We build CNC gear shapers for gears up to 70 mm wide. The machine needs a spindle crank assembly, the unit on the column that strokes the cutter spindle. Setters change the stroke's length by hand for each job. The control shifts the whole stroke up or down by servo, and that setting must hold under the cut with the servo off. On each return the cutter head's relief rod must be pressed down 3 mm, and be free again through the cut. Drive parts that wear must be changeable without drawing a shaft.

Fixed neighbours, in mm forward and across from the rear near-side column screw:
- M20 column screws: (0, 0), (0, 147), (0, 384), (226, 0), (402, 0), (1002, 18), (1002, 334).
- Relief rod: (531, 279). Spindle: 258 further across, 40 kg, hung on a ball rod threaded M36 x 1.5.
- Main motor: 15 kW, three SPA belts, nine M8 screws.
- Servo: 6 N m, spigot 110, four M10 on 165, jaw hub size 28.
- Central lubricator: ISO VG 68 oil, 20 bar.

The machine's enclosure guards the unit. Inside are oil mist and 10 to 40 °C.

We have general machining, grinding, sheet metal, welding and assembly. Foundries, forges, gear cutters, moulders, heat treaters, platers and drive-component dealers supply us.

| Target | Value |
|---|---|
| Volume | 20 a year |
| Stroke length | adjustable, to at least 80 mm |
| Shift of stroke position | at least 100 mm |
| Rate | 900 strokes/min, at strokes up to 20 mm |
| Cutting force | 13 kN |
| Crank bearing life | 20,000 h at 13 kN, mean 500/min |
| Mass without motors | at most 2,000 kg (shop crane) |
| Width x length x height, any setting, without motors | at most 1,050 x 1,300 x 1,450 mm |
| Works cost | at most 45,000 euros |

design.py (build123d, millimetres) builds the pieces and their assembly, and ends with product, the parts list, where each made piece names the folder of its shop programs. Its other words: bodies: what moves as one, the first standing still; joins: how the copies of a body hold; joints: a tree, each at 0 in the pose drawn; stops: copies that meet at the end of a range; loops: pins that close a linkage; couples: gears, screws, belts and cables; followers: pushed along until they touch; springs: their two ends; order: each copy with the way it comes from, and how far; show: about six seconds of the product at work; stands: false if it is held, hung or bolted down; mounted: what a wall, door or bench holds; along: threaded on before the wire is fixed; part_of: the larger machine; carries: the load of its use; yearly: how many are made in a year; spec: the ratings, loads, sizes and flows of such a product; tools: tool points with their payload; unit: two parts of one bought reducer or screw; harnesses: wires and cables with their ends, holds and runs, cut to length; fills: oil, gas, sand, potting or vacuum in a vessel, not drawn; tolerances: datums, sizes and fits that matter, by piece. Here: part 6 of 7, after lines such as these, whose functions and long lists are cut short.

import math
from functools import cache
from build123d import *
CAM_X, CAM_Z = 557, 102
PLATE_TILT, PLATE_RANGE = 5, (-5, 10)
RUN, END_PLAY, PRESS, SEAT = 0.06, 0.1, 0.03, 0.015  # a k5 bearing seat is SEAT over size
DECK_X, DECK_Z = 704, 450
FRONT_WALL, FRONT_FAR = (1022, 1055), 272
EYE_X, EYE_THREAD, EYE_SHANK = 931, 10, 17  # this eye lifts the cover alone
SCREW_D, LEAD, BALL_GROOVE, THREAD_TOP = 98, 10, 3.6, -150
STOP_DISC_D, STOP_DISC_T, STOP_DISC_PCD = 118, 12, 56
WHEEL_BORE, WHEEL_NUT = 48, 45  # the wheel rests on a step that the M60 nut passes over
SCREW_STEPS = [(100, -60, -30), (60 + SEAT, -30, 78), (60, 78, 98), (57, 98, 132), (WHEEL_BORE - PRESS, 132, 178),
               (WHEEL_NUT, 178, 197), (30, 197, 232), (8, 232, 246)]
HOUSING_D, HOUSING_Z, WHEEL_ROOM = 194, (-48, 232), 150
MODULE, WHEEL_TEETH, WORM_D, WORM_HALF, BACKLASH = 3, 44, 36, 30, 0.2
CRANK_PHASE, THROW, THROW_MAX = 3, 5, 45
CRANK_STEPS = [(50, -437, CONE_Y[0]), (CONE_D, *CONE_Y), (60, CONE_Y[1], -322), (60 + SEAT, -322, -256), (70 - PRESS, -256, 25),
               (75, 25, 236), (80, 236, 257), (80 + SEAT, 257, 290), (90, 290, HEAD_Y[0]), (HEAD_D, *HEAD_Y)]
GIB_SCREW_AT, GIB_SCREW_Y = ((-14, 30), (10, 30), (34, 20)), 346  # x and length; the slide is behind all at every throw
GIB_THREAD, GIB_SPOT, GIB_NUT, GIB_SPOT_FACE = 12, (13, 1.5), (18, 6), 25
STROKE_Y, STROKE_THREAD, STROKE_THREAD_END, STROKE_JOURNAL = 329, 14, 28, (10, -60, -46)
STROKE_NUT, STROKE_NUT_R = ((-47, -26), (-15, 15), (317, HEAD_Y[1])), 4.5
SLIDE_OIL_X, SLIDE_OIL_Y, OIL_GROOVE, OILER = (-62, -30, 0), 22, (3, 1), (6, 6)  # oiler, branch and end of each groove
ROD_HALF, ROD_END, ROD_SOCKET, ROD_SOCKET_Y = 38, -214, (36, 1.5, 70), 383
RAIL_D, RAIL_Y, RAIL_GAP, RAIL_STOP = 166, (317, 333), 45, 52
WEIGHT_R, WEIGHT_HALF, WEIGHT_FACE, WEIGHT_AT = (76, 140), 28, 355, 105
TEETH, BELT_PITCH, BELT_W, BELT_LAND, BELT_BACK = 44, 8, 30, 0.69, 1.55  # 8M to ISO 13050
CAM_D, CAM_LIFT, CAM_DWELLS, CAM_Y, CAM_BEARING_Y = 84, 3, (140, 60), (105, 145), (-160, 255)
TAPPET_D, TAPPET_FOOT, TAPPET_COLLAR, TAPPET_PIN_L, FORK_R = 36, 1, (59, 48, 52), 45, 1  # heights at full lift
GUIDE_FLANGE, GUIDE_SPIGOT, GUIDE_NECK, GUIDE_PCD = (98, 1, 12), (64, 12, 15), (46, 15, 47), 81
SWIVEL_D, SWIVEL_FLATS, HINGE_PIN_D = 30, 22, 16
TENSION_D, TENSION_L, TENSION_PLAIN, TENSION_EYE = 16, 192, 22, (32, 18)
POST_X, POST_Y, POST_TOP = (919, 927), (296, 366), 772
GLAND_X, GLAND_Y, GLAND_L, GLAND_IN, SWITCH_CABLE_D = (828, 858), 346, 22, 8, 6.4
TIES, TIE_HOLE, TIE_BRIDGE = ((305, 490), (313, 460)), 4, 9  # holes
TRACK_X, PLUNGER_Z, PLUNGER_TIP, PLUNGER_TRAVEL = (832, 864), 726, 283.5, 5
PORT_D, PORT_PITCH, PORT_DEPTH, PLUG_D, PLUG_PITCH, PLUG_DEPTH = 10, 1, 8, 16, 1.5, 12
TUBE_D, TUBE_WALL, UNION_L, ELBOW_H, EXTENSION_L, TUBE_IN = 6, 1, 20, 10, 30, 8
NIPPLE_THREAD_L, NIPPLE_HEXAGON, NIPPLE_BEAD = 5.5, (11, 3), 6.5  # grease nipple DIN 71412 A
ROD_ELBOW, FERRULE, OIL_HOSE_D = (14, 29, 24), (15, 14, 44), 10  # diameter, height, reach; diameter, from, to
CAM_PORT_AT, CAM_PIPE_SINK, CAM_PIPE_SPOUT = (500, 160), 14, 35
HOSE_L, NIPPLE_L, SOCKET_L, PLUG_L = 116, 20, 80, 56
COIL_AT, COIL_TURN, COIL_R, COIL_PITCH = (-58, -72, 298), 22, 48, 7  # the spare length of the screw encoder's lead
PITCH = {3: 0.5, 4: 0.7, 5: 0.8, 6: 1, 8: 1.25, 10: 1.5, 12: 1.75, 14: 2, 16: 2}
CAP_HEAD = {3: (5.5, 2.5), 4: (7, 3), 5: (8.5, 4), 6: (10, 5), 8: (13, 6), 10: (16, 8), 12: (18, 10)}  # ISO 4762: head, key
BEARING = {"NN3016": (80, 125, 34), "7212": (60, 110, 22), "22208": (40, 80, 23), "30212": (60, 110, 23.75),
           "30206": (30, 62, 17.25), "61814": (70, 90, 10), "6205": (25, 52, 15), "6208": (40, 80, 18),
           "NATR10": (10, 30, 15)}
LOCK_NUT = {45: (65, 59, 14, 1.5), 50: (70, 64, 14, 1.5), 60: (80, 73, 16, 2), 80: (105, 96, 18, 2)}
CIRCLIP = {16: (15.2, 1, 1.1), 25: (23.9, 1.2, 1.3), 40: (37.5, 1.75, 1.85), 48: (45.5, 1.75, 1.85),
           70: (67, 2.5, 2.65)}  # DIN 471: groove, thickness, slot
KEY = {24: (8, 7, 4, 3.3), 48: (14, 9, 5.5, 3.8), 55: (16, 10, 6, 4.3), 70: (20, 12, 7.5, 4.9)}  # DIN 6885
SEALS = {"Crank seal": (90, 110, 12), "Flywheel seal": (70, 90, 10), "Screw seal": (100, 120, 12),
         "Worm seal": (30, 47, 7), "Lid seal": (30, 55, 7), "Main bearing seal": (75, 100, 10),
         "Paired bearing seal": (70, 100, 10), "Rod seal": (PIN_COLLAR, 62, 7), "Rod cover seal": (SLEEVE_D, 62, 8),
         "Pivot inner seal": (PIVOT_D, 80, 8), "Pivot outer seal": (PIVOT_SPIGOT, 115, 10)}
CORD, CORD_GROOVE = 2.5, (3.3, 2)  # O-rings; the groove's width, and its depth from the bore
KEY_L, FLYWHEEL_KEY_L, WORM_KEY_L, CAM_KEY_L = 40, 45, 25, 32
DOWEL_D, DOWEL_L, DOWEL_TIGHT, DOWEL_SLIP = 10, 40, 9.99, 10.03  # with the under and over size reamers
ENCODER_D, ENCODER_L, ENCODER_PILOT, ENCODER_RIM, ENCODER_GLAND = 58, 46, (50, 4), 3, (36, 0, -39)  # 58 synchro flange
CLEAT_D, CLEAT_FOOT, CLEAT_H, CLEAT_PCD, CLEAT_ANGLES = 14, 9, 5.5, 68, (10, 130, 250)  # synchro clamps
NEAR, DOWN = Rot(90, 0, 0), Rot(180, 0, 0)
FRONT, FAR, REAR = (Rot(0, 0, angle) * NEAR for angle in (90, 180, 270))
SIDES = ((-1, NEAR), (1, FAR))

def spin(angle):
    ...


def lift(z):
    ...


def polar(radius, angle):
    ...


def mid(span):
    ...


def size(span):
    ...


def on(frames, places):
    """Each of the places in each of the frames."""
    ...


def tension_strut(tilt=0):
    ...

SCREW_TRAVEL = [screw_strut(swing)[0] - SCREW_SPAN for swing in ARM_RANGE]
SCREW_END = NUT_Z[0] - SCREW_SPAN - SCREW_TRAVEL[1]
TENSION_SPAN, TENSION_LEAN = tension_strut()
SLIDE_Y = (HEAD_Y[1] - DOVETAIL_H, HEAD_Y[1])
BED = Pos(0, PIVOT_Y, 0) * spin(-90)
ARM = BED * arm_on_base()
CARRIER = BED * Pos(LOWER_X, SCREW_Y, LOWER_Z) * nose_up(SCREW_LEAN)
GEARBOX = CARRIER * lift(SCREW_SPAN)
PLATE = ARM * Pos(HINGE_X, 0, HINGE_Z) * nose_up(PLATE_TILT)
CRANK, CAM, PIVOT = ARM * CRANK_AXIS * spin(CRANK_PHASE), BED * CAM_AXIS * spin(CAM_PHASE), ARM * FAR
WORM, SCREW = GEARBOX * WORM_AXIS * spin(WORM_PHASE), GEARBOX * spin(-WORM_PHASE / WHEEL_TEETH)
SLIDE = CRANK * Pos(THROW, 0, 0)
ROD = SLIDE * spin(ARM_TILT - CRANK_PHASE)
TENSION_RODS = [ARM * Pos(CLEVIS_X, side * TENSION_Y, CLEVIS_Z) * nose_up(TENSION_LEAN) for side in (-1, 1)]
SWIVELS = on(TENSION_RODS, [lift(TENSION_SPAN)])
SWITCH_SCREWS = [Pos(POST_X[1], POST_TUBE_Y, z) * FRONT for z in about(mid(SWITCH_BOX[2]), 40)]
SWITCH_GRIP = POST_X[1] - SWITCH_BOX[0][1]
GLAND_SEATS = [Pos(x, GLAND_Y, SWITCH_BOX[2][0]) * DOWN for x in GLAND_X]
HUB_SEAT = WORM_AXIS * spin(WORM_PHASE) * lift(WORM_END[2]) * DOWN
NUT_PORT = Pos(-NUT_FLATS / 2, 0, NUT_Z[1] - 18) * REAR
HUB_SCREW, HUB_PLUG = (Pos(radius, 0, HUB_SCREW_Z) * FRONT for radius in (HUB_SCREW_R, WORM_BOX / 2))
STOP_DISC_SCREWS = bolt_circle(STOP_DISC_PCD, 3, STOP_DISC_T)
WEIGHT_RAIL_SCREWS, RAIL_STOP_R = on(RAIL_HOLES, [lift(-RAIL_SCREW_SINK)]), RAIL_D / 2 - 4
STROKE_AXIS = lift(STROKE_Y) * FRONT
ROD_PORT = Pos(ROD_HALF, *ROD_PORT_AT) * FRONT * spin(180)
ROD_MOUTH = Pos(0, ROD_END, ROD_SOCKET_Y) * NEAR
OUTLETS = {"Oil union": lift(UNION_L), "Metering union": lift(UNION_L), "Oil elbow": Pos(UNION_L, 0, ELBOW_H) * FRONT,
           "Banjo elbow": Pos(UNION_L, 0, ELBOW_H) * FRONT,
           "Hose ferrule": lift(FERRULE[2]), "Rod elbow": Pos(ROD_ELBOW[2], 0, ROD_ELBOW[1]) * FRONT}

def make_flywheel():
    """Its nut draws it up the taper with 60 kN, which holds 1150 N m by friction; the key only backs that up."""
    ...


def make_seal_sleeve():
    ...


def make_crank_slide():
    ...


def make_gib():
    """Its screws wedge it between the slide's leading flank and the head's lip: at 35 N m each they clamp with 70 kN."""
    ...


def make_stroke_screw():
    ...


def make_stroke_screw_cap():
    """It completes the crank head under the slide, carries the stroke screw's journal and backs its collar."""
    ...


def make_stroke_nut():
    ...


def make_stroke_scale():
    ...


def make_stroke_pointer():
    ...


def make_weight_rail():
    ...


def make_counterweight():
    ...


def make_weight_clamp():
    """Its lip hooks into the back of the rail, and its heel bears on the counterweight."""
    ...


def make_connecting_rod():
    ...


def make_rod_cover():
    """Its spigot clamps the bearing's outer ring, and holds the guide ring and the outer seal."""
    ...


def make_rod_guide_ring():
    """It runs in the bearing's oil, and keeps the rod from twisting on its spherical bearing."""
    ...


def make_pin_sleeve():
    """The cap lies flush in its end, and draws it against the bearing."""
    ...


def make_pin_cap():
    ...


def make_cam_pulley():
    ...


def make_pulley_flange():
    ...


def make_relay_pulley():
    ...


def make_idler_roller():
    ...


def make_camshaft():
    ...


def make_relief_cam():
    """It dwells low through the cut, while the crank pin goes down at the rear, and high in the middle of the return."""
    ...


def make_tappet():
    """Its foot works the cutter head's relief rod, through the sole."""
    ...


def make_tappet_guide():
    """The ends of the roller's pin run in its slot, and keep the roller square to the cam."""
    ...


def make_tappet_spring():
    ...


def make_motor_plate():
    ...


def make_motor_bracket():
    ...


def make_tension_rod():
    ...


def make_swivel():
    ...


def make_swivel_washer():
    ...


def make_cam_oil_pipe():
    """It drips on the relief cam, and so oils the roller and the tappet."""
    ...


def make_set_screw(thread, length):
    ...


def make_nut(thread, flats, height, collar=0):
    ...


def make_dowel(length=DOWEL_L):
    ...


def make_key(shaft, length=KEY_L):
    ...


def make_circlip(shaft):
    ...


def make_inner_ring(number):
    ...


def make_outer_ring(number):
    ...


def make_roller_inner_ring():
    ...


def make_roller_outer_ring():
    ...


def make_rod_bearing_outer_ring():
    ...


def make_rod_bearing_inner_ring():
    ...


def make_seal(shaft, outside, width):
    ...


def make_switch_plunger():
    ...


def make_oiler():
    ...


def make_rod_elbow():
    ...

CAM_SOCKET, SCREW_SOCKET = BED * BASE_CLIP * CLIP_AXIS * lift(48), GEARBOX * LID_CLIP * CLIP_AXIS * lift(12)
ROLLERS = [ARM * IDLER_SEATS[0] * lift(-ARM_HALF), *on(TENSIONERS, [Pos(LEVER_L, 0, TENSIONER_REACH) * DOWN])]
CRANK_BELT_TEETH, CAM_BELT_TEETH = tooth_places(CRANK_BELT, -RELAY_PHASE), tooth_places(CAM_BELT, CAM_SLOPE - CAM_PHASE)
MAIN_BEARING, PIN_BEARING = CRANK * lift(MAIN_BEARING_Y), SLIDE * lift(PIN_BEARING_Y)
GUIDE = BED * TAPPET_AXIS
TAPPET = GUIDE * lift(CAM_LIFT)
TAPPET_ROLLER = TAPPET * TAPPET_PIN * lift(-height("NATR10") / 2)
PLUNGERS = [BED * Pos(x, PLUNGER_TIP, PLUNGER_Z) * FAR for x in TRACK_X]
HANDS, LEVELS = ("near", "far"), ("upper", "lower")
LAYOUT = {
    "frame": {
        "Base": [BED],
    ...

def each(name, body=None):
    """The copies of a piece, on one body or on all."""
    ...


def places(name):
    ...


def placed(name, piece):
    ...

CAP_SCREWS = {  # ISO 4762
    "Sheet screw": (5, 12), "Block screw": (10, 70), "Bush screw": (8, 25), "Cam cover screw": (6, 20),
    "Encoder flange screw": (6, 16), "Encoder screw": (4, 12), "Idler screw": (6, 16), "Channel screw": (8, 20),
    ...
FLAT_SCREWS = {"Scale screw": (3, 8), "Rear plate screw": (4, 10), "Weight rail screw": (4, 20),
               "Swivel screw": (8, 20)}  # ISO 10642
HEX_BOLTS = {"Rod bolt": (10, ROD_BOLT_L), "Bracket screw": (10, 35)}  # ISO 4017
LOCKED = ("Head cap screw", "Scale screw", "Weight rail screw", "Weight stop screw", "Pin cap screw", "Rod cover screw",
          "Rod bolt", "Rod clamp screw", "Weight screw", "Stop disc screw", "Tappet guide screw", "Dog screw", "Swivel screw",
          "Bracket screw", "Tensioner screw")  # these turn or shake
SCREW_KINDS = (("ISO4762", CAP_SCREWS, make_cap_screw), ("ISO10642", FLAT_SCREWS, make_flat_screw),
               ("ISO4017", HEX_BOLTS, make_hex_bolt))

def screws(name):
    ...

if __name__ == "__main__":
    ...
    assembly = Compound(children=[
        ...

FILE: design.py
        *placed("Crank pulley key", make_key(70)),  # Crank pulley key
        *placed("Crank circlip", make_circlip(70)),  # Crank circlip
        *placed("Seal sleeve", make_seal_sleeve()),  # Seal sleeve
        *placed("Flywheel", make_flywheel()),  # Flywheel
        *placed("Flywheel key", make_key(55, FLYWHEEL_KEY_L)),  # Flywheel key
        *placed("Stroke screw cap", make_stroke_screw_cap()),  # Stroke screw cap
        *screws("Head cap screw"),  # Head cap screw
        *placed("Gib", make_gib()),  # Gib
        *placed("Gib screw", make_set_screw(GIB_THREAD, GIB_SCREW_AT[0][1])),  # Gib screw
        *placed("Short gib screw", make_set_screw(GIB_THREAD, GIB_SCREW_AT[2][1])),  # Short gib screw
        *placed("Gib lock nut", make_nut(GIB_THREAD, *GIB_NUT)),  # Gib lock nut
        *placed("Stroke scale", make_stroke_scale()),  # Stroke scale
        *screws("Scale screw"),  # Scale screw
        *placed("Weight rail", make_weight_rail()),  # Weight rail
        *screws("Weight rail screw"),  # Weight rail screw
        *screws("Weight stop screw"),  # Weight stop screw
        *placed("Stroke screw", make_stroke_screw()),  # Stroke screw
        *placed("Slide oiler", make_oiler()),  # Slide oiler
        *placed("Crank slide", make_crank_slide()),  # Crank slide
        *placed("Stroke nut", make_stroke_nut()),  # Stroke nut
        *placed("Stroke pointer", make_stroke_pointer()),  # Stroke pointer
        *placed("Rod bearing inner ring", make_rod_bearing_inner_ring()),  # Rod bearing inner ring
        *placed("Pin sleeve", make_pin_sleeve()),  # Pin sleeve
        *placed("Pin cap", make_pin_cap()),  # Pin cap
        *screws("Pin cap screw"),  # Pin cap screw
        *placed("Counterweight", make_counterweight()),  # Counterweight
        *placed("Weight clamp", make_weight_clamp()),  # Weight clamp
        *screws("Weight screw"),  # Weight screw
        *placed("Connecting rod", make_connecting_rod()),  # Connecting rod
        *placed("Rod bearing outer ring", make_rod_bearing_outer_ring()),  # Rod bearing outer ring
        *placed("Rod seal", make_seal(*SEALS["Rod seal"])),  # Rod seal
        *placed("Rod guide ring", make_rod_guide_ring()),  # Rod guide ring
        *placed("Rod cover seal", make_seal(*SEALS["Rod cover seal"])),  # Rod cover seal
        *placed("Rod plug", make_set_screw(10, 10)),  # Rod plug
        *placed("Rod cover", make_rod_cover()),  # Rod cover
        *screws("Rod cover screw"),  # Rod cover screw
        *screws("Rod clamp screw"),  # Rod clamp screw
        *screws("Rod bolt"),  # Rod bolt
        *placed("Rod elbow", make_rod_elbow()),  # Rod elbow
        *placed("Relay pulley", make_relay_pulley()),  # Relay pulley
        *placed("Pulley flange", make_pulley_flange()),  # Pulley flange
        *placed("Relay bearing outer ring", make_outer_ring("61814")),  # Relay bearing outer ring
        *placed("Camshaft", make_camshaft()),  # Camshaft
        *placed("Cam bearing inner ring", make_inner_ring("6208")),  # Cam bearing inner ring
        *placed("Cam pulley", make_cam_pulley()),  # Cam pulley
        *placed("Cam pulley key", make_key(48)),  # Cam pulley key
        *placed("Cam circlip", make_circlip(48)),  # Cam circlip
        *placed("Cam bearing circlip", make_circlip(40)),  # Cam bearing circlip
        *placed("Relief cam", make_relief_cam()),  # Relief cam
        *placed("Relief cam key", make_key(48, CAM_KEY_L)),  # Relief cam key
        *placed("Tappet", make_tappet()),  # Tappet
        *placed("Tappet pin", make_dowel(TAPPET_PIN_L)),  # Tappet pin
        *placed("Cam roller inner ring", make_roller_inner_ring()),  # Cam roller inner ring
        *placed("Cam roller outer ring", make_roller_outer_ring()),  # Cam roller outer ring
        *placed("Tappet guide", make_tappet_guide()),  # Tappet guide
        *screws("Tappet guide screw"),  # Tappet guide screw
        *placed("Tappet spring", make_tappet_spring()),  # Tappet spring
        *placed("Cam oil pipe", make_cam_oil_pipe()),  # Cam oil pipe
        *placed("Idler roller", make_idler_roller()),  # Idler roller
        *placed("Idler bearing outer ring", make_outer_ring("6205")),  # Idler bearing outer ring
        *placed("Motor plate", make_motor_plate()),  # Motor plate
        *placed("Motor bracket", make_motor_bracket()),  # Motor bracket
        *screws("Bracket screw"),  # Bracket screw
        *placed("Tension rod", make_tension_rod()),  # Tension rod
        *placed("Tension nut", make_nut(16, 24, 14.8)),  # Tension nut
        *placed("Swivel", make_swivel()),  # Swivel
        *placed("Swivel washer", make_swivel_washer()),  # Swivel washer
        *screws("Swivel screw"),  # Swivel screw
        *placed("Switch plunger", make_switch_plunger()),  # Switch plunger
    ])


# ---- The product
def point(place, x=0, y=0, z=0):
    return [round(v, 4) for v in (place * Pos(x, y, z)).position]


def way(place, x=0, y=0, z=1):
    return [round(v, 6) for v in (place * Pos(x, y, z)).position - place.position]


def place_of(copy):
    name, number = copy.rsplit("-", 1)
    return places(name)[int(number) - 1]


def made(material, finish, *names, **more):
    return {name: {"folder": name.lower().replace(" ", "_"), "material": material, "finish": finish, **more} for name in names}


def bought(name, material, finish, grams, *threads, **more):
    return {"bought": name, "material": material, "finish": finish, "grams": grams,
            **({"threads": list(threads)} if threads else {}), **more}


def thread(male, diameter, pitch, span, place=Location()):
    return {"male": male, "d": diameter, "pitch": pitch, "from": point(place, z=span[0]), "to": point(place, z=span[1])}


def rings(name, sold_as, grams=None, parts=("outer ring", "inner ring")):
    return {f"{name} {part}": bought(sold_as, "bearing steel 100Cr6", "ground steel", grams[k]) if grams else {"bought": sold_as}
            for k, part in enumerate(parts)}


def lock_nut(diameter, grams):
    outside, _, width, pitch = LOCK_NUT[diameter]
    return bought(f"precision lock nut M{diameter} x {pitch}, {outside} x {width}, radial screws", ALLOY, "blackened steel", grams,
                  thread(False, diameter, pitch, (0, width)))


def circlip(shaft, grams):
    groove, thickness, slot = CIRCLIP[shaft]
    return bought(f"shaft circlip DIN 471 {shaft} x {thickness}, groove {groove} x {slot}", "spring steel",
                  "blackened spring steel", grams)


def key(shaft, grams, length=KEY_L):
    return bought(f"parallel key DIN6885 A {KEY[shaft][0]} x {KEY[shaft][1]} x {length}, steel C45", STEEL, "bright steel", grams)


def belt(teeth):
    return bought(f"timing belt round-tooth 8 mm, {BELT_W} wide, polyurethane, with pin joint, "
                  f"{len(teeth) * BELT_PITCH} long, {len(teeth)} teeth",
                  "rubber PU", "black rubber", round(1.15 * len(teeth)), flexible=True)


def joint(name, carrier, body, place, kind="hinge", **more):
    return {"name": name, "type": kind, "on": carrier, "moves": body, "at": point(place), "axis": way(place), **more}


def put(copies, towards, travel):
    return {"put": [copies] if isinstance(copies, str) else copies, "from": towards, "travel": travel}


def lead_in(copies, frame, *moves):
    return {"put": [copies] if isinstance(copies, str) else copies, "path": [way(frame, *move) for move in moves]}


def fit(copies, travel=60):
    """Steps that bring copies in along their own axes."""
    ways = {}
    for copy in copies:
        ways.setdefault(tuple(way(place_of(copy))), []).append(copy)
    return [put(alike, list(towards), travel) for towards, alike in ways.items()]


def fasten(name, body=None, pick=slice(None)):
    return fit(each(name, body)[pick], (CAP_SCREWS | FLAT_SCREWS | HEX_BOLTS)[name][1] + 40)


def bearing(name, number=1, parts=("outer ring", "inner ring")):
    return [f"{name} {part}-{number}" for part in parts]


def group(name, first, *steps):
    return {"group": name, "steps": [{"put": [first] if isinstance(first, str) else first}, *steps]}


def threaded(copy):
    return {"put": [copy], "in_place": "threaded"}


def roller_group(number):
    return group(f"roller {number}", f"Idler roller-{number}", put(bearing("Idler bearing", 2 * number - 1), TO_NEAR, 30),
                 put(bearing("Idler bearing", 2 * number), TO_FAR, 30))


def tensioner_group(name, number, roller):
    return group(name, f"Tensioner arm-{number}", put(f"Tensioner pin-{number}", TO_NEAR, 30), put(f"@roller {roller}", TO_NEAR, 60),
                 put(f"Idler circlip-{roller}", TO_NEAR, 20))


def mouth(copy):
    """The end of a tube in its fitting."""
    place = place_of(copy) * OUTLETS[copy.rsplit("-", 1)[0]]
    return {"on": copy, "by": "fitting", "at": point(place), "out": way(place)}


def oil_line(name, start, end, length, frame, *via, kind="white PA", d=TUBE_D):
    return {"name": name, "ends": {"in": mouth(start), "out": mouth(end) if isinstance(end, str) else end},
            "runs": [["in", length, *(point(frame, *spot) for spot in via), "out"]],
            "cables": [{"kind": f"{kind} hose {d}x4", "d": d, "from": "in", "to": "out"}]}


def encoder_lead(name, number, socket, frame, *run, **holds):
    """The run is made of lengths, the names of holds, and points in the frame."""
    encoder, plug = place_of(f"Encoder-{number}"), place_of(f"Cable plug-{number}")
    cores = (("0V", 10, "white"), ("+24V", 12, "brown"), ("A", 5, "green"), ("/A", 6, "yellow"), ("B", 8, "grey"),
             ("/B", 1, "pink"), ("Z", 3, "blue"), ("/Z", 4, "red"))
    return {"name": name,
            "ends": {"encoder": {"on": f"Encoder-{number}", "by": "lead", "at": point(encoder, *ENCODER_GLAND),
                                 "out": way(encoder * FRONT)},
                     "plug": {"on": socket, "drawn": f"Cable plug-{number}", "by": "M23 12",
                              "at": point(plug, z=PLUG_L), "out": way(plug)}},
            "holds": holds,
            "runs": [["encoder", *(point(frame, *item) if isinstance(item, tuple) else item for item in run), "plug"]],
            "cables": [{"kind": "8x0.14 screened cable", "d": 5.4, "from": "encoder", "to": "plug",
                        "cores": [[net, str(k), str(pin), colour, 0.1] for k, (net, pin, colour) in enumerate(cores, 1)]}]}


def switch_cable(name, track, length):
    """From its gland round the post and down the front wall, on its way to the machine's cabinet."""
    gland, aside = BED * GLAND_SEATS[track], 9 * track
    cores = (("+24V", "brown"), (f"{name} NC", "black"), (f"{name} NO", "grey"), ("PE", "green-yellow"))
    return {"name": f"{name} switch",
            "ends": {"switch": {"on": "Limit switch-1", "by": "screw", "at": point(gland, z=-2 * GLAND_IN), "out": way(gland),
                                "pitch": 3},
                     "cabinet": {"by": "open", "at": point(BED, FRONT_WALL[1] + 11, 215 + 3 * aside, 10), "out": UP}},
            "holds": {"gland": {"by": f"Cable gland-{track + 1}", "at": point(gland, z=GLAND_L / 2), "along": way(gland)},
                      "tie": {"tie": "Post-1", "at": point(BED, POST_X[1] + 3.5, *TIES[track]), "along": way(BED * DOWN)}},
            "runs": [["switch", 25, "gland",
                      length[0], point(BED, GLAND_X[track] + 25, 343, 608), point(BED, 903, 312, 572 - aside),
                      point(BED, 923, 290, 542 - 2 * aside), "tie",
                      length[1], point(BED, 965, 280 + aside, 392), point(BED, 1060, 262 + aside, 366),
                      point(BED, 1072, 250 + aside, 200), "cabinet"]],
            "cables": [{"kind": "grey 4x0.75 cable", "d": SWITCH_CABLE_D, "from": "switch", "to": "cabinet",
                        "cores": [[net, str(k), str(k), colour, 0.1] for k, (net, colour) in enumerate(cores, 1)]}]}


def encoder_steps(body, shaft):
    (case,) = each("Encoder", body)
    return [put([case, shaft], way(place_of(case), z=-1), 40),
            *(put(cleat, way(place_of(cleat) * FRONT), 40) for cleat in each("Synchro clamp", body)),
            *fasten("Encoder screw", body)]


def shim_step(half):
    """Each half goes in from above; a lower one is then turned round under its bush."""
    place = place_of(half)
    if way(place * FAR)[2] > 0:
        return put(half, way(place * FAR), 80)
    return {**put(half, way(place * NEAR), 80), "turn": {"at": point(place), "axis": way(place), "angle": 180}}


def trunnion_steps(body, blocks):
    """The bushes centre the cap blocks, which are screwed down on them and only then dowelled."""
    shims = sorted(map(shim_step, each("Trunnion shim", body)), key=lambda step: "turn" not in step)
    return [*fit(each("Trunnion bush", body), 160), *fit(blocks, 100), *fasten("Block screw", body),
            *fit(each("Block dowel", body), 120), *shims, *fasten("Bush screw", body)]


IRON, DUCTILE, STEEL, ALLOY = "cast iron GJL-300", "ductile iron GJS-600", "steel C45", "alloy steel 42CrMo4"
HARD, MILD, BRONZE = "case-hardening steel 16MnCr5", "mild steel S235", "bronze CuSn12"
NITRIDED = "nitriding steel 31CrMoV9"
DARK, GREEN, BROWN = "#4d4841 paint", "#6a9a5a paint", "#614b41 paint"
BALL_SCREW = "ball screw 100 x 10, ground, ends to drawing"
ENCODER = "incremental encoder, 58 synchro flange, cable outlet, 5000 a turn, 24 V 2 W"
SWITCH = f"multiple limit switch, 2 plungers at {size(TRACK_X)}, 24 V 2 A, IP67"
HOSE = f"hydraulic hose DN8, {HOSE_L + 2 * NIPPLE_L} long, swaged ends"
THREAD_LOCK = " with thread lock patch"
OILY = "#827b73 steel"
TAPERED = ("cup", "cone")
PORT_THREAD = thread(True, PORT_D, PORT_PITCH, (0, -PORT_DEPTH))
UP, TO_NEAR, TO_FAR, TO_REAR = way(BED), way(BED * NEAR), way(BED * FAR), way(BED * REAR)
SCREW_TURNS = [travel * 360 / LEAD for travel in SCREW_TRAVEL]
NUT_TURNS = [(tension_strut(tilt)[0] - TENSION_SPAN) * 360 / PITCH[TENSION_D] for tilt in PLATE_RANGE]
WEIGHT_ROOM = math.degrees(math.asin(CAP_HEAD[4][0] / 2 / RAIL_STOP_R)) + WEIGHT_HALF
WEIGHT_RANGE = [RAIL_STOP + WEIGHT_ROOM - WEIGHT_AT, 180 - WEIGHT_ROOM - WEIGHT_AT]
NUT_FREE, NUT_OFF = NUT_TURNS[1] + 180, 360 * math.ceil((TENSION_L - TENSION_SPAN - SWIVEL_FLATS / 2) / PITCH[TENSION_D] + 1)
NUT_ELBOW = each("Oil elbow", "nut carrier")[2]
CLIPPED = (["Cable socket-1"], *([hose, *each("Hose nipple")[2 * k:2 * k + 2]] for k, hose in enumerate(each("Hydraulic hose"))),
           ["Metal cable socket-1"])
SPARE_LEAD = [tuple((Pos(COIL_AT) * spin(COIL_TURN) * NEAR * Pos(*polar(COIL_R, angle), COIL_PITCH * angle / 360)).position)
              for angle in range(90, 631, 60)]
CUTTING_FORCE = 15000
FULL_BALANCE = 40  # the weights' setting for the longest stroke, which also uncovers the gib screws

product = {
    "name": "Gear shaper spindle crank assembly",
    "yearly": 20,
    "part_of": "gear shaper",
    "stands": False,
    "mounted": ["Base-1"],
    "pieces": {
        **made(IRON, DARK, "Base", "Flywheel"),
        **made(IRON, "#5b554c paint", "Swing arm", "Arm cover"),
        **made(IRON, "#706b64 paint", "Motor bracket"),
        **made(IRON, GREEN, "Motor plate"),
        **made(DUCTILE, GREEN, "Gear housing", "Nut carrier"),
        **made(MILD, BROWN, "Trough plate", "Rear plate", "Side plate", "Window plate"),
        **made(MILD, DARK, "Apron", "Hatch lid", "Post channel", "Post gusset", "Post", "Post brace", "Post tube", "Upright bar"),
        **made(STEEL, DARK, "Cap block", "Junction cap block", "Worm cap", "Encoder flange", "Flywheel seal ring", "Gearbox lid"),
        **made(STEEL, "#807b76 paint", "Motor flange"),
        **made(STEEL, "#857a5c zinc steel", "Pivot cap", "Swivel washer"),
        **made(STEEL, "blackened steel", "Stop button", "Stop disc", "Swivel", "Trip dog",
               "Crank pulley", "Relay pulley", "Cam pulley", "Pulley flange", "Idler roller"),
        **made(STEEL, "steel", "Pivot shaft", "Pivot spacer", "Relay spacer", "Hinge pin", "Seal sleeve", "Pin sleeve", "Pin cap",
               "Seal carrier", "Relay sleeve"),
        **made(STEEL, OILY, "Idler pin", "Tensioner stud", "Tensioner arm", "Tensioner pin", "Weight rail", "Counterweight",
               "Weight clamp", "Rod cover", "Cam cover", "Oil distributor", "Oil block", "Oil junction", "Stroke screw cap"),
        **made(STEEL, "blackened steel", "Tension rod",
               threads=[thread(True, TENSION_D, PITCH[TENSION_D], (TENSION_PLAIN, TENSION_L))]),
        **made(ALLOY, "steel", "Crank slide", "Gib"),
        **made(ALLOY, "steel", "Crankshaft",
               threads=[thread(True, d, LOCK_NUT[d][3], span) for d, *span in CRANK_STEPS if d in LOCK_NUT]),
        **made(ALLOY, OILY, "Connecting rod",
               threads=[thread(False, *ROD_SOCKET[:2], (0, -ROD_SOCKET[2]), ROD_MOUTH)]),
        **made(ALLOY, "steel", "Stroke screw",
               threads=[thread(True, STROKE_THREAD, PITCH[STROKE_THREAD], (STROKE_JOURNAL[2], STROKE_THREAD_END))]),
        **made("bronze CuAl10", "bronze", "Stroke nut",
               threads=[thread(False, STROKE_THREAD, PITCH[STROKE_THREAD], STROKE_NUT[0], STROKE_AXIS)]),
        **made(BRONZE, "#a89b6a bronze", "Trunnion bush", "Crank seal ring", "Worm wheel"),
        **made(BRONZE, "bronze", "Tappet guide", "Rod guide ring"),
        **made(NITRIDED, "ground steel", "Worm shaft", "Tappet", "Relief cam"),
        **made(ALLOY, "ground steel", "Camshaft"),
        **made("spring steel", "blackened spring steel", "Tappet spring"),
        **made(HARD, OILY, "Trunnion pin"),
        **made("aluminium 6061-T6", "aluminium", "Stroke scale", "Stroke pointer", "Upper cam rail", "Lower cam rail",
               "Long cam rail", "Index plate"),
        **made(MILD, OILY, "Oil pipe", "Cam oil pipe", "Trunnion shim", "Pivot shim", "Dog nut"),
        **{name: {"bought": f"{standard} M{diameter}x{length}" + THREAD_LOCK * (name in LOCKED),
                  "finish": "zinc steel" if name == "Rod bolt" else "blackened steel"}
           for standard, sizes, _ in SCREW_KINDS for name, (diameter, length) in sizes.items()},
        "Gib screw": {"bought": f"ISO4026 M{GIB_THREAD}x{GIB_SCREW_AT[0][1]}"},
        "Short gib screw": {"bought": f"ISO4026 M{GIB_THREAD}x{GIB_SCREW_AT[2][1]}"},
        "Gib lock nut": {"bought": f"ISO4035 M{GIB_THREAD}"},
        "Hub set screw": {"bought": "ISO4026 M8x16" + THREAD_LOCK},
        "Rod plug": {"bought": "ISO4026 M10x10" + THREAD_LOCK},
        "Switch washer": {"bought": "ISO7089 M5"},
        "Tension nut": {"bought": "ISO4032 M16"},
        **{name: bought(f"hardened dowel pin {DOWEL_D} m6 x {length}, steel, ISO 8734", "hardened steel, 60 HRC", "ground steel",
                        round(0.62 * length, 1))
           for name, length in (("Block dowel", DOWEL_L), ("Pivot dowel", DOWEL_L), ("Tappet pin", TAPPET_PIN_L))},
        "Eye bolt": bought("eye bolt DIN580 M10, 230 kg, steel C15E, zinc-plated", "forged steel C15E", "#6b625a steel", 93,
                           thread(True, EYE_THREAD, PITCH[EYE_THREAD], (-EYE_SHANK, 0))),
        "Worm wheel lock nut": lock_nut(WHEEL_NUT, 176),
        "Wheel lock nut": lock_nut(50, 195),
        "Thrust lock nut": lock_nut(60, 260),
        "Main lock nut": lock_nut(80, 483),
        "Pin circlip": circlip(16, 0.7),
        "Idler circlip": circlip(25, 1.8),
        "Cam circlip": circlip(48, 8),
        "Cam bearing circlip": circlip(40, 6),
        "Crank circlip": circlip(70, 22),
        "Worm key": key(24, 10, WORM_KEY_L),
        "Cam pulley key": key(48, 37),
        "Relief cam key": key(48, 29, CAM_KEY_L),
        "Wheel key": key(WHEEL_BORE, 37),
        "Flywheel key": key(55, 58, FLYWHEEL_KEY_L),
        "Crank pulley key": key(70, 67),
        **rings("Cam bearing", "BEARING 6208"),
        **rings("Idler bearing", "BEARING 6205"),
        **rings("Relay bearing", "deep groove ball bearing 61814-2RS, 70 x 90 x 10, 12.4 kN", (88, 52)),
        **rings("Cam roller", "needle bearing track roller NATR10, 10 x 30 x 15, sealed, 6.8 kN", (39, 26)),
        **{name: {"bought": f"ORING {bore - 2 * CORD_GROOVE[1]}x{CORD}", "material": "rubber NBR"}
           for name, bore in (("Lid O-ring", WHEEL_ROOM), ("Worm O-ring", BEARING["30206"][1]))},
        # the crankshaft's bearings are greased through the nipples under the arm
        **rings("Main bearing", "cylindrical roller bearing NN3016, 80 x 125 x 34, 119 kN", (630, 870)),
        **rings("Paired bearing", "angular contact bearing 7212, 60 x 110 x 22, 40 deg", (374, 457)),
        **rings("Rod bearing", "spherical roller bearing 22208, 40 x 80 x 23, 96.5 kN", (212, 318)),
        **rings("Pivot bearing", "taper roller bearing 30212, 60 x 110 x 23.75", (290, 590), TAPERED),
        **rings("Thrust bearing", "taper roller bearing 30212, 60 x 110 x 23.75", (290, 590), TAPERED),
        **rings("Worm bearing", "taper roller bearing 30206, 30 x 62 x 17.25", (76, 154), TAPERED),
        **{name: bought(f"rotary shaft seal {shaft} x {outside} x {width}, type A, nbr", "nitrile rubber", "black rubber",
                        round(shaft * width / 20)) for name, (shaft, outside, width) in SEALS.items()},
        "Ball screw": bought(BALL_SCREW, "hardened steel", "ground steel", 44000,
                             *(thread(True, d, LOCK_NUT[d][3], span) for d, *span in SCREW_STEPS if d in LOCK_NUT),
                             *(thread(False, 10, 1.5, (-STOP_DISC_T, -33), place)
                               for place in on(lift(SCREW_END) * DOWN, STOP_DISC_SCREWS))),
        "Ball nut": bought(BALL_SCREW, "hardened steel", "#5f5a54 steel", 9000,
                           thread(False, PORT_D, PORT_PITCH, (0, -PORT_DEPTH - 2), NUT_PORT)),
        "Wiper": bought(BALL_SCREW, "nylon", "white plastic", 20),
        "Crank belt": belt(CRANK_BELT_TEETH),
        "Cam belt": belt(CAM_BELT_TEETH),
        "Jaw hub": bought("jaw coupling hub 28, 65 x 52, bore 24, 160 N m", "steel", "blackened steel", 846,
                          thread(False, 8, 1.25, (1, -15), HUB_SCREW)),
        "Encoder": bought(ENCODER, "aluminium", "aluminium", 224),
        "Synchro clamp": bought(f"stepped clamp washer for 58 synchro flanges, {CLEAT_D} x {CLEAT_H}, M4, steel", "steel",
                                "zinc steel", 3.7),
        "Encoder shaft": bought(ENCODER, "stainless steel", "steel", 7.5),
        "Encoder coupling": bought("bellows coupling with clamp hubs, 2 N m, 25 x 32, bores 6 and 8",
                                   "aluminium hubs, stainless steel bellows", "aluminium", 30),
        "Limit switch": bought(SWITCH, "aluminium", "dark grey paint", 650,
                               *(thread(False, 5, PITCH[5], (-SWITCH_GRIP, -SWITCH_GRIP - 15), place) for place in SWITCH_SCREWS),
                               *(thread(False, PLUG_D, PLUG_PITCH, (0, -PLUG_DEPTH), place) for place in GLAND_SEATS)),
        "Cable gland": bought("cable gland M16x1.5, polyamide, for 4 to 8", "nylon", "white plastic", 7,
                              thread(True, PLUG_D, PLUG_PITCH, (0, -GLAND_IN))),
        "Switch plunger": bought(SWITCH, "stainless steel", "steel", 15),
        **{name: bought(f"M23 coupling socket, 12 pins, {shell}", "nickel-plated brass", finish, 110, thread(True, 20, 1, (0, 10)))
           for name, shell, finish in (("Cable socket", "sheathed", "black plastic"), ("Metal cable socket", "bare", "nickel"))},
        "Cable plug": bought("M23 cable plug, 12 pins", "nickel-plated brass", "nickel", 90, thread(False, 20, 1, (0, 11))),
        "Clip": bought("P-clip 22 mm, band 15 wide, steel, M6", "zinc steel", "zinc steel", 14),
        "Nylon clip": bought("P-clip 22 mm, band 15 wide, nylon, M6", "nylon", "white plastic", 3),
        "Standoff": bought("spacer sleeve 12 x 6.6 x 15, steel", "steel", "zinc steel", 9),
        "Hydraulic hose": bought(HOSE, "rubber and steel", "black rubber", 116),
        "Hose nipple": bought(HOSE, "steel", "zinc steel", 28),
        "Hose ferrule": bought("swaged hose fitting DN4, standpipe 6", "steel", OILY, 40),
        "Rod elbow": bought("long elbow compression union, tube 6, M10x1", "steel", "zinc steel", 62, PORT_THREAD),
        "Breather": bought("angled breather with filter, M10x1", "nylon", "white plastic", 8, PORT_THREAD),
        "Oil union": bought("straight compression union, tube 6, M10x1", "steel", "zinc steel", 16, PORT_THREAD),
        "Oil elbow": bought("elbow compression union, tube 6, M10x1", "steel", "zinc steel", 26, PORT_THREAD),
        "Banjo elbow": bought("banjo compression union with hollow screw, tube 6, M10x1", "steel", "zinc steel", 32, PORT_THREAD),
        "Grease nipple": bought("grease nipple M10x1, DIN 71412 A, straight", "zinc steel", "zinc steel", 6.1,
                                thread(True, PORT_D, PORT_PITCH, (0, -NIPPLE_THREAD_L))),
        "Slide oiler": bought(f"ball oiler DIN 3410 F, {OILER[0]} x {OILER[1]}, to press in, brass", "brass", "brass", 1.1),
        "Metering union": bought("oil meter unit with compression union, tube 6, M10x1", "steel", "zinc steel", 16, PORT_THREAD),
        **{name: bought(f"{sold_as} M10x1, {EXTENSION_L} long", "steel", "#675c55 steel", 35, PORT_THREAD,
                        thread(False, PORT_D, PORT_PITCH, (EXTENSION_L, EXTENSION_L - PORT_DEPTH - 2)))
           for name, sold_as in (("Oil extension", "hexagon extension"), ("Metering valve", "in-line oil meter unit"))},
        "Port plug": bought("screw plug DIN908 M10x1, steel, hexagon socket 5", MILD, "zinc steel", 7.3, PORT_THREAD),
        "Screw plug": bought("screw plug DIN910 M16x1.5, steel, hexagon head 17", MILD, OILY, 38,
                             thread(True, PLUG_D, PLUG_PITCH, (0, -PLUG_DEPTH))),
    },
    "bodies": {body: [copy for name in pieces for copy in each(name, body)] for body, pieces in LAYOUT.items()},
    "joins": [
        *([button, "Base-1", "press"] for button in each("Stop button")),
        *([pin, casting, "press"] for body, casting in (("nut carrier", "Nut carrier-1"), ("gearbox", "Gear housing-1"))
          for pin in each("Trunnion pin", body)),
        ["Post gusset-1", "Post channel-1", "weld"], ["Post-1", "Post channel-1", "weld"], ["Post tube-1", "Post-1", "weld"],
        ["Post brace-1", "Post-1", "weld"], ["Post brace-1", "Post channel-1", "weld"],
        *([dowel, "Base-1", "press"] for dowel in each("Block dowel", "frame")),
        *([dowel, "Arm cover-1", "press"] for dowel in each("Block dowel", "arm")),
        *([dowel, "Swing arm-1", "press"] for dowel in each("Pivot dowel")),
        ["Crank seal-1", "Crank seal ring-1", "press"], ["Flywheel seal-1", "Flywheel seal ring-1", "press"],
        ["Wiper-1", "Ball nut-1", "press"], ["Screw seal-1", "Gear housing-1", "press"], ["Worm seal-1", "Motor flange-1", "press"],
        ["Lid seal-1", "Gearbox lid-1", "press"], ["Tappet pin-1", "Tappet-1", "press"],
        ["Main bearing seal-1", "Seal carrier-1", "press"], ["Paired bearing seal-1", "Swing arm-1", "press"],
        ["Rod seal-1", "Connecting rod-1", "press"], ["Rod cover seal-1", "Rod cover-1", "press"],
        ["Rod guide ring-1", "Rod cover-1", "press"], ["Relay sleeve-1", "Swing arm-1", "press"],
        *([oiler, "Crank slide-1", "press"] for oiler in each("Slide oiler")),
        *([flange, pulley, "press"] for body, pulley in (("relay pulley", "Relay pulley-1"), ("camshaft", "Cam pulley-1"))
          for flange in each("Pulley flange", body)),
        *([seal, "Base-1", "press"] for seal in (*each("Pivot inner seal"), *each("Pivot outer seal"))),
        *([pin, lever, "press"] for pin, lever in zip(each("Tensioner pin"), each("Tensioner arm"))),
        *([ring, seat, "press"] for name, seat in (
            ("Relay bearing outer ring", "Relay pulley-1"),
            ("Cam bearing inner ring", "Camshaft-1"), ("Thrust bearing cone", "Ball screw-1"),
            ("Worm bearing cone", "Worm shaft-1"), ("Main bearing inner ring", "Crankshaft-1"),
            ("Paired bearing inner ring", "Crankshaft-1"), ("Rod bearing inner ring", "Crank slide-1")) for ring in each(name)),
        *([ring, f"Idler roller-{k // 2 + 1}", "press"] for k, ring in enumerate(each("Idler bearing outer ring"))),
        *([clip, "Camshaft-1", "snap"] for clip in (*each("Cam circlip"), *each("Cam bearing circlip"))),
        *([clip, shaft, "snap"] for clip, shaft in zip(
            ("Crank circlip-1", *each("Idler circlip"), *each("Pin circlip")),
            ("Crankshaft-1", "Tensioner pin-1", "Idler pin-1", "Tensioner pin-2", *each("Hinge pin")))),
        ["Encoder coupling-1", "Ball screw-1", "clamp"], ["Encoder coupling-1", "Encoder shaft-1", "clamp"],
        ["Encoder coupling-2", "Camshaft-1", "clamp"], ["Encoder coupling-2", "Encoder shaft-2", "clamp"],
        ["Cable socket-1", "Clip-1", "clamp"], ["Hydraulic hose-1", "Clip-2", "clamp"], ["Hydraulic hose-2", "Clip-3", "clamp"],
        ["Metal cable socket-1", "Clip-4", "clamp"],
        ["Cam oil pipe-1", "Base-1", "glue"],  # retaining compound
        # the unions' nuts press cutting rings into these pipes, and can be undone
        ["Hose ferrule-1", "Banjo elbow-1", "crimp"], ["Hose ferrule-2", each("Oil union", "arm")[1], "crimp"],
        ["Oil pipe-1", each("Oil union", "arm")[0], "crimp"], ["Oil pipe-1", each("Oil elbow", "arm")[2], "crimp"],
    ],

    "joints": [
        joint("swing", "frame", "arm", ARM * NEAR),  # its range and stops are those of the stroke position
        joint("gearbox trunnion", "arm", "gearbox", GEARBOX * NEAR),
        joint("ball screw", "gearbox", "ball screw", GEARBOX),
        joint("stroke position", "ball screw", "nut carrier", CARRIER * DOWN, "screw", pitch=LEAD, range=SCREW_TURNS,
              holds_by=["Worm wheel-1", "Worm shaft-1"]),
        joint("worm", "gearbox", "worm", WORM),
        joint("crank", "arm", "crank", CRANK),
        joint("stroke screw", "crank", "stroke screw", CRANK * STROKE_AXIS),
        joint("throw", "crank", "crank slide", SLIDE * lift(mid(SLIDE_Y)) * FRONT, "slide", range=[-THROW, THROW_MAX - THROW],
              holds_by=["Gib-1", "Crank slide-1"], after={"lower balance": FULL_BALANCE}),
        *(joint(f"{level} balance", "crank", f"{level} weight", CRANK * lift(RAIL_Y[1]) * side, range=WEIGHT_RANGE,
                holds_by=[clamp, "Weight rail-1"]) for level, side, clamp in zip(LEVELS, (Location(), DOWN), each("Weight clamp"))),
        joint("rod", "crank slide", "connecting rod", PIN_BEARING, holds_by="load"),  # the cutter spindle guides it
        joint("relay", "arm", "relay pulley", PIVOT),
        joint("cam", "frame", "camshaft", CAM),
        joint("relief", "frame", "tappet", GUIDE * lift(GUIDE_NECK[1]), "slide",
              range=[GUIDE_NECK[2] - TAPPET_COLLAR[1] - CAM_LIFT, END_PLAY]),
        joint("cam roller", "tappet", "cam roller", TAPPET_ROLLER),
        joint("inner idler", "arm", "inner idler", ROLLERS[0]),
        joint("outer idler", "arm", "outer idler", ROLLERS[1]),
        joint("tensioner", "frame", "tensioner", ROLLERS[2]),
        joint("motor plate", "arm", "motor plate", PLATE * NEAR, range=list(PLATE_RANGE), holds_by=["Tension nut-1", "Swivel-1"],
              after={f"{hand} upper nut": NUT_FREE for hand in HANDS}),
        *(link for hand, rod, swivel in zip(HANDS, TENSION_RODS, SWIVELS) for link in (
            joint(f"{hand} clevis", "arm", f"{hand} tension rod", rod * NEAR),
            *(joint(f"{hand} {level} nut", f"{hand} tension rod", f"{hand} {level} nut", swivel, "screw", pitch=PITCH[TENSION_D],
                    range=turns, comes_out=level == "upper") for level, turns in (("lower", NUT_TURNS), ("upper", [0, NUT_OFF]))),
            joint(f"{hand} swivel", f"{hand} lower nut", f"{hand} swivel", swivel))),
        *(joint(name, "frame", name, plunger, "slide", range=[0, PLUNGER_TRAVEL])
          for name, plunger in zip(("limit plunger", "home plunger"), PLUNGERS)),
    ],
    "loops": [
        {"between": ["nut carrier", "frame"], "at": point(CARRIER), "axis": TO_FAR},
        *({"between": [f"{hand} swivel", "motor plate"], "at": point(swivel), "axis": TO_FAR}
          for hand, swivel in zip(HANDS, SWIVELS)),
    ],
    "stops": [
        {"joint": "stroke position", "at": SCREW_TURNS[0], "between": ["Swing arm-1", "Stop button-1"]},
        {"joint": "stroke position", "at": SCREW_TURNS[1], "between": ["Stop disc-1", "Ball nut-1"]},
        *({"joint": "throw", "at": at, "between": ["Stroke nut-1", "Crankshaft-1"]} for at in (-THROW, THROW_MAX - THROW)),
        *({"joint": f"{level} balance", "at": at, "between": [f"Counterweight-{k}", f"Weight stop screw-{stop}"]}
          for k, level in enumerate(LEVELS, 1) for at, stop in zip(WEIGHT_RANGE, (k, 3))),
    ],
    "couples": [
        {"follows": "ball screw", "drive": "stroke position", "ratio": 1, "between": ["Ball screw-1", "Ball nut-1"], "unit": True},
        {"follows": "worm", "drive": "ball screw", "ratio": -WHEEL_TEETH, "between": ["Worm shaft-1", "Worm wheel-1"]},
        {"follows": "stroke screw", "drive": "throw", "ratio": -360 / PITCH[STROKE_THREAD],
         "between": ["Stroke screw-1", "Stroke nut-1"]},
        {"follows": "relay", "drive": "crank", "between": ["Relay pulley-1", "Crank pulley-1"], "belt": "Crank belt-1"},
        {"follows": "cam", "drive": "relay", "between": ["Cam pulley-1", "Relay pulley-1"], "belt": "Cam belt-1"},
        {"follows": "cam roller", "drive": "cam", "between": ["Cam roller outer ring-1", "Relief cam-1"], "friction": True},
        {"follows": "tensioner", "drive": "relay", "between": ["Idler roller-1", "Relay pulley-1"], "belt": "Cam belt-1"},
        {"follows": "inner idler", "drive": "crank", "between": ["Idler roller-2", "Crank pulley-1"], "belt": "Crank belt-1"},
        {"follows": "outer idler", "drive": "crank", "between": ["Idler roller-3", "Crank pulley-1"], "belt": "Crank belt-1",
         "crossed": True},
    ],
    "followers": [
        {"joint": "limit plunger", "between": ["Switch plunger-1", "Trip dog-1", "Trip dog-2"], "toward": -1},
        {"joint": "home plunger", "between": ["Switch plunger-2", "Trip dog-3"], "toward": -1},
        {"joint": "relief", "between": ["Cam roller outer ring-1", "Relief cam-1"], "toward": 1},
    ],
    "springs": [{"copy": "Tappet spring-1", "from": ["frame", point(GUIDE, z=GUIDE_SPIGOT[2])],
                 "to": ["tappet", point(TAPPET, z=TAPPET_COLLAR[1])]}],
    # These pairs are dowelled together at assembly; each piece is drawn and reamed to the finished size
    "tolerances": {"together": [["Cap block", "Base"], ["Cap block", "Arm cover"], ["Junction cap block", "Arm cover"],
                                ["Pivot cap", "Swing arm"]]},
    "fills": [{"in": "Gear housing-1", "of": "mineral oil", "litres": 1.5}],
    # Supply: 24 V DC, under 0.5 A, from the machine's cabinet, which stands apart.
    # Cam encoder and screw encoder: counter inputs, each by its 8 x 0.14 screened lead and a clipped M23 coupling.
    # Limit and home switch: two inputs each, by a 4 x 0.75 cable that also earths the case.
    # Oil: the machine's lubricator feeds the base distributor from below; hose, arm block and pipe lead on to the gearbox.
    # Ball nut, trunnions and worm ports each have a meter unit. Pivot lugs, relief cam and rod take metered lines of the machine.
    # The two hoses on the post serve the cutter head, and end at their nipples.
    "harnesses": [
        encoder_lead("Cam encoder", 1, "Cable socket-1", BED, 225, (660, -235, 165), (705, -208, 208)),
        encoder_lead("Screw encoder", 2, "Metal cable socket-1", GEARBOX, 705, *SPARE_LEAD, (35, -70, 250), "tie",
                     285, (68, 30, 247), (25, 80, 246), (18, 115, 250), (48, 134, 260),
                     tie={"tie": "Metal cable socket-1", "at": point(SCREW_SOCKET, 0, -14, -58), "along": TO_FAR}),
        switch_cable("Limit", 0, (238, 560)),
        switch_cable("Home", 1, (245, 535)),
        oil_line("Ball nut oil", "Metering union-1", NUT_ELBOW, 242, BED, (720, -165, 408), (713, -110, 412), (718, -72, 417),
                 (762, -38, 422), kind="red PA"),
        oil_line("Far lower trunnion oil", "Oil union-1", "Oil elbow-7", 550, BED, (722, -165, 388), (714, -100, 382),
                 (714, 170, 382), (770, 240, 395)),
        oil_line("Near lower trunnion oil", "Oil union-2", "Oil elbow-6", 175, BED, (795, -200, 402)),
        oil_line("Arm oil", *each("Hose ferrule"), 390, BED, (800, -198, 442), (880, -240, 495), (892, -270, 585),
                 kind="black rubber", d=OIL_HOSE_D),
        oil_line("Near upper trunnion oil", "Oil elbow-3", "Oil elbow-9", 130, ARM),
        oil_line("Gearbox oil", "Oil elbow-4", "Banjo elbow-3", 310, ARM, (897, -111, 221), (897, -50, 190), (890, -12, 235)),
        oil_line("Far upper trunnion oil", "Oil union-6", "Oil elbow-10", 465, ARM, (893, 48, 225), (893, 90, 188),
                 (895, 205, 232), (850, 280, 225)),
        oil_line("Near worm oil", "Metering union-2", "Banjo elbow-4", 71, GEARBOX),
        oil_line("Mesh oil", "Metering union-3", "Banjo elbow-5", 71, GEARBOX),
        oil_line("Far worm oil", "Metering union-4", "Oil elbow-11", 130, GEARBOX, (163, 47, 232)),
        oil_line("Rod oil", "Rod elbow-1", {"by": "open", "body": "connecting rod", "out": UP,
                                            "at": point(ROD * ROD_PORT * OUTLETS["Rod elbow"], z=115)}, 116, ROD, kind="yellow PA"),
    ],
    # No drives: the main motor turns the flywheel and the servo the jaw hub, and both belong to the machine.
    "tools": [{"on": "Connecting rod-1", "at": point(ROD, 0, ROD_END, ROD_SOCKET_Y), "payload_kg": 40}],  # spindle
    "order": [
        {"put": ["Base-1"]},
        *fit(each("Stop button")),
        # tappet and tensioner; spring, tappet and roller go in and come out through the camshaft's bore
        lead_in("Cam oil pipe-1", BED, (0, 45, 0), (CAM_X - CAM_PORT_AT[0], 0, CAM_Z - CAM_PORT_AT[1]), (0, 450, 0)),
        put("Tappet guide-1", way(BED * DOWN), 70), *fasten("Tappet guide screw"),
        lead_in("Tappet spring-1", BED, (0, 0, 50), (0, 250, 0)),
        group("tappet", "Tappet-1", put(bearing("Cam roller"), UP, 40), *fit(["Tappet pin-1"])),
        lead_in("@tappet", BED, (0, 0, 70), (0, 250, 0)),
        roller_group(1), tensioner_group("tensioner", 1, 1), put("@tensioner", TO_NEAR, 250), *fasten("Tensioner screw", "frame"),
        # the camshaft slides through its pulley, while a bar through the deck holds the tappet down
        group("cam pulley", "Cam pulley-1", *fit(each("Pulley flange", "camshaft"), 20)),
        lead_in("@cam pulley", BED, (10, 0, 0), (0, 0, DECK_Z)),
        group("camshaft", "Camshaft-1", *fit(["Cam pulley key-1", "Relief cam key-1"]), put("Relief cam-1", TO_FAR, 190),
              put("Cam circlip-2", TO_FAR, 150), put(bearing("Cam bearing", 2), TO_FAR, 40),
              put("Cam bearing circlip-2", TO_FAR, 20)),
        put("@camshaft", TO_FAR, 480), put("Cam circlip-1", TO_NEAR, 130),
        *fit(["Cam cover-1"]), *fasten("Cam cover screw"),
        put(bearing("Cam bearing", 1), TO_NEAR, 60), put("Cam bearing circlip-1", TO_NEAR, 40),
        put("Encoder coupling-2", TO_NEAR, 30), *fit(["Encoder flange-1"], 80), *fasten("Encoder flange screw"),
        *encoder_steps("frame", "Encoder shaft-2"),
        # nut carrier
        group("nut carrier", "Nut carrier-1", *fit(each("Trunnion pin", "nut carrier"))), put("@nut carrier", UP, 220),
        *trunnion_steps("frame", each("Cap block", "frame")),
        *fit(each("Trough plate")),
        # swing arm with the crankshaft, on the bench
        group("crank seal", "Crank seal ring-1", put("Crank seal-1", TO_NEAR, 30)),
        group("flywheel seal", "Flywheel seal ring-1", put("Flywheel seal-1", TO_FAR, 30)),
        group("seal carrier", "Seal carrier-1", put("Main bearing seal-1", TO_FAR, 40)),
        group("crankshaft", "Crankshaft-1", put("@crank seal", TO_NEAR, 740), put(bearing("Main bearing"), TO_NEAR, 720),
              put("Main lock nut-1", TO_NEAR, 690), put("@seal carrier", TO_NEAR, 700),
              *fit(["Crank pulley key-1"]), put("Crank pulley-1", TO_NEAR, 480), put("Crank circlip-1", TO_NEAR, 430)),
        group("relay", "Relay pulley-1", put(bearing("Relay bearing", 1), TO_NEAR, 30),
              put(bearing("Relay bearing", 2), TO_FAR, 30), *fit(each("Pulley flange", "relay pulley"), 20)),
        roller_group(2), roller_group(3), tensioner_group("arm tensioner", 2, 3),
        # the relay pulley goes on its sleeve here; each belt is threaded open, and then pinned
        group("arm", "Swing arm-1", *fit(each("Grease nipple"), 20),
              *fit(["Idler pin-1", "Tensioner stud-1"], 300), *fasten("Idler screw"),
              *(lead_in(copy, ARM, (0, -50, 0), (0, 0, -250))
                for copy in ("@roller 2", "Idler circlip-2", "@arm tensioner", "Tensioner screw-2")),
              *(lead_in(copy, ARM, (90, 0, 0), (0, 0, -250)) for copy in ("@relay", *each("Relay spacer"))),
              put("Relay sleeve-1", TO_NEAR, 370),
              put("@crankshaft", TO_FAR, 730), put("Paired bearing seal-1", TO_NEAR, 220),
              put(bearing("Paired bearing", 2), TO_NEAR, 200), put(bearing("Paired bearing", 1), TO_NEAR, 180),
              put("Seal sleeve-1", TO_NEAR, 150), put("@flywheel seal", TO_NEAR, 150), *fasten("Seal ring screw"),
              put("Thrust lock nut-2", TO_NEAR, 130), threaded("Crank belt-1")),
        *fit(each("Pivot inner seal"), 90),
        put(bearing("Pivot bearing", 1, TAPERED), TO_NEAR, 40), put(bearing("Pivot bearing", 2, TAPERED), TO_FAR, 40),
        *fit(each("Pivot outer seal"), 20),
        put("@arm", UP, 320),  # it hangs in the crane until the screw carries it
        # pivot: the far cap backs its cone while the shaft is pushed in
        *fit(each("Pivot dowel")), *fit(each("Pivot shim")), put("Pivot spacer-1", TO_FAR, 70),
        *fit(["Pivot cap-2"]), *fasten("Pivot cap screw", pick=slice(4, None)),
        put("Pivot shaft-1", TO_NEAR, 540), *fit(["Pivot cap-1"]), *fasten("Pivot cap screw", pick=slice(4)),
        threaded("Cam belt-1"),
        *fit(["Apron-1", "Rear plate-1", "Side plate-1", "Window plate-1"], 20), *fasten("Sheet screw"),
        *fasten("Rear plate screw"), *fasten("Window screw"),
        # ball screw, cover and gearbox
        group("ball screw", ["Ball screw-1", "Ball nut-1", "Wiper-1"], *fit(["Stop disc-1", NUT_ELBOW]),
              *fasten("Stop disc screw")),
        put("@ball screw", way(GEARBOX), 720), *fasten("Ball nut screw"),
        put("Arm cover-1", way(GEARBOX), 400), *fasten("Cover screw"), *fit(["Eye bolt-1", "Hatch lid-1"]), *fasten("Hatch screw"),
        group("gear housing", "Gear housing-1", *fit([*each("Trunnion pin", "gearbox"), *each("Screw plug", "gearbox")]),
              *fit(bearing("Thrust bearing", 1, TAPERED)), put("Screw seal-1", way(GEARBOX, z=-1), 30)),
        put("@gear housing", way(GEARBOX), 320),
        *trunnion_steps("arm", ["Junction cap block-1", *each("Cap block", "arm")]),
        *fit(bearing("Thrust bearing", 2, TAPERED), 200), *fit(["Thrust lock nut-1"], 180),
        lead_in("Wheel key-1", SCREW, (15, 0, 0), (0, 0, 130)), *fit(["Worm wheel-1"], 130), *fit(["Worm wheel lock nut-1"], 80),
        lead_in("Worm shaft-1", GEARBOX, (8, 0, 0), (0, 280, 0)),
        put(bearing("Worm bearing", 1, TAPERED), TO_NEAR, 90), put(bearing("Worm bearing", 2, TAPERED), TO_FAR, 50),
        group("worm cap", "Worm cap-1", put("Worm O-ring-2", TO_NEAR, 20)), put("@worm cap", TO_FAR, 60),
        *fasten("Worm cap screw"),
        group("motor flange", "Motor flange-1", put("Worm seal-1", TO_FAR, 30), put("Worm O-ring-1", TO_FAR, 20)),
        put("@motor flange", TO_NEAR, 80), *fasten("Motor flange screw"),
        lead_in("Worm key-1", GEARBOX * HUB_SEAT, (10, 0, 0), (0, 0, 120)), *fit(["Jaw hub-1"], 120), *fit(["Hub set screw-1"]),
        group("gearbox lid", "Gearbox lid-1", put(["Lid seal-1", "Lid O-ring-1"], way(GEARBOX, z=-1), 20)),
        put("Encoder coupling-1", way(GEARBOX), 30), put("@gearbox lid", way(GEARBOX), 60), *fasten("Lid screw"),
        *encoder_steps("gearbox", "Encoder shaft-1"),
        # motor mount
        *(group(f"{hand} tension rod", f"Tension rod-{k + 1}", put(f"Tension nut-{2 * k + 1}", way(SWIVELS[k]), TENSION_L))
          for k, hand in enumerate(HANDS)),
        group("motor plate", "Motor plate-1", *fit(["Motor bracket-1"]), *fasten("Bracket screw"),
              put("Swivel-1", TO_NEAR, 120), put("Swivel-2", TO_FAR, 120), *fit(each("Swivel washer")), *fasten("Swivel screw"),
              *(put(f"@{hand} tension rod", way(SWIVELS[0], z=-1), TENSION_L) for hand in HANDS),
              *fit(each("Tension nut")[1::2], TENSION_L)),
        put("@motor plate", way(ARM), 100),
        *fit(each("Hinge pin"), 80),
        *(lead_in(clip, ARM, (0, -20 * SIDES[k % 2][0], 0), ((-90, 0, 0), (90, 0, 30))[k // 2], (0, 0, 400))
          for k, clip in enumerate(each("Pin circlip"))),
        # oil fittings
        *fit(each("Metering valve")), *fit(each("Screw plug", "frame")),
        *fit([*each("Oil distributor"), "Oil block-1"]), *fit(each("Oil extension"), 20), *fit(each("Oil union"), 12),
        *fit([*each("Metering union"), *each("Port plug"), "Breather-1"], 12),
        put("Oil pipe-1", way(ARM), 12),
        group("junction", "Oil junction-1", *fit(each("Oil elbow", "arm"))), lead_in("@junction", ARM, (0, 0, 10), (0, -100, 0)),
        *fasten("Oil block screw"), *fasten("Junction screw"),
        *fit([elbow for body in ("frame", "nut carrier", "gearbox") for elbow in each("Oil elbow", body) if elbow != NUT_ELBOW],
             12),
        *fit(each("Banjo elbow"), 12), *fit(each("Hose ferrule"), 12),
        # flywheel and crank head
        *fit(["Flywheel key-1"]), *fit(["Flywheel-1"], 120), *fit(["Wheel lock nut-1"]),
        put("Crank slide-1", way(CRANK * FRONT), 150), put("Gib-1", way(CRANK * FRONT), 150), *fit(["Stroke nut-1"], 170),
        *fit(["Stroke screw-1"], 160), put("Stroke screw cap-1", way(CRANK * FRONT), 60), *fasten("Head cap screw"),
        *fit(["Stroke scale-1", "Stroke pointer-1", *each("Slide oiler")]),
        *fasten("Scale screw", "crank"), *fasten("Scale screw", "crank slide"),
        # the clamps are hooked into the rail on the bench, and are captive once it is on the head
        group("weight rail", "Weight rail-1", put(each("Weight clamp"), TO_NEAR, 30)),
        put("@weight rail", TO_FAR, 170), *fasten("Weight rail screw"), *fasten("Weight stop screw"),
        *fit([*each("Gib screw"), "Short gib screw-1"]), *fit(each("Gib lock nut")),
        *fit(each("Counterweight")), *fasten("Weight screw"),
        group("rod cover", "Rod cover-1", *fit(["Rod cover seal-1"]), put("Rod guide ring-1", TO_NEAR, 30)),
        group("connecting rod", "Connecting rod-1", put("Rod seal-1", TO_NEAR, 20), *fit(bearing("Rod bearing")),
              put("@rod cover", TO_FAR, 60), *fasten("Rod cover screw"), *fit(["Rod plug-1"], 100), *fasten("Rod clamp screw"),
              *fit(["Rod bolt-1", "Rod elbow-1"])),
        put("@connecting rod", TO_FAR, 140), *fit(["Pin sleeve-1"], 100), *fit(["Pin cap-1"]), *fasten("Pin cap screw"),
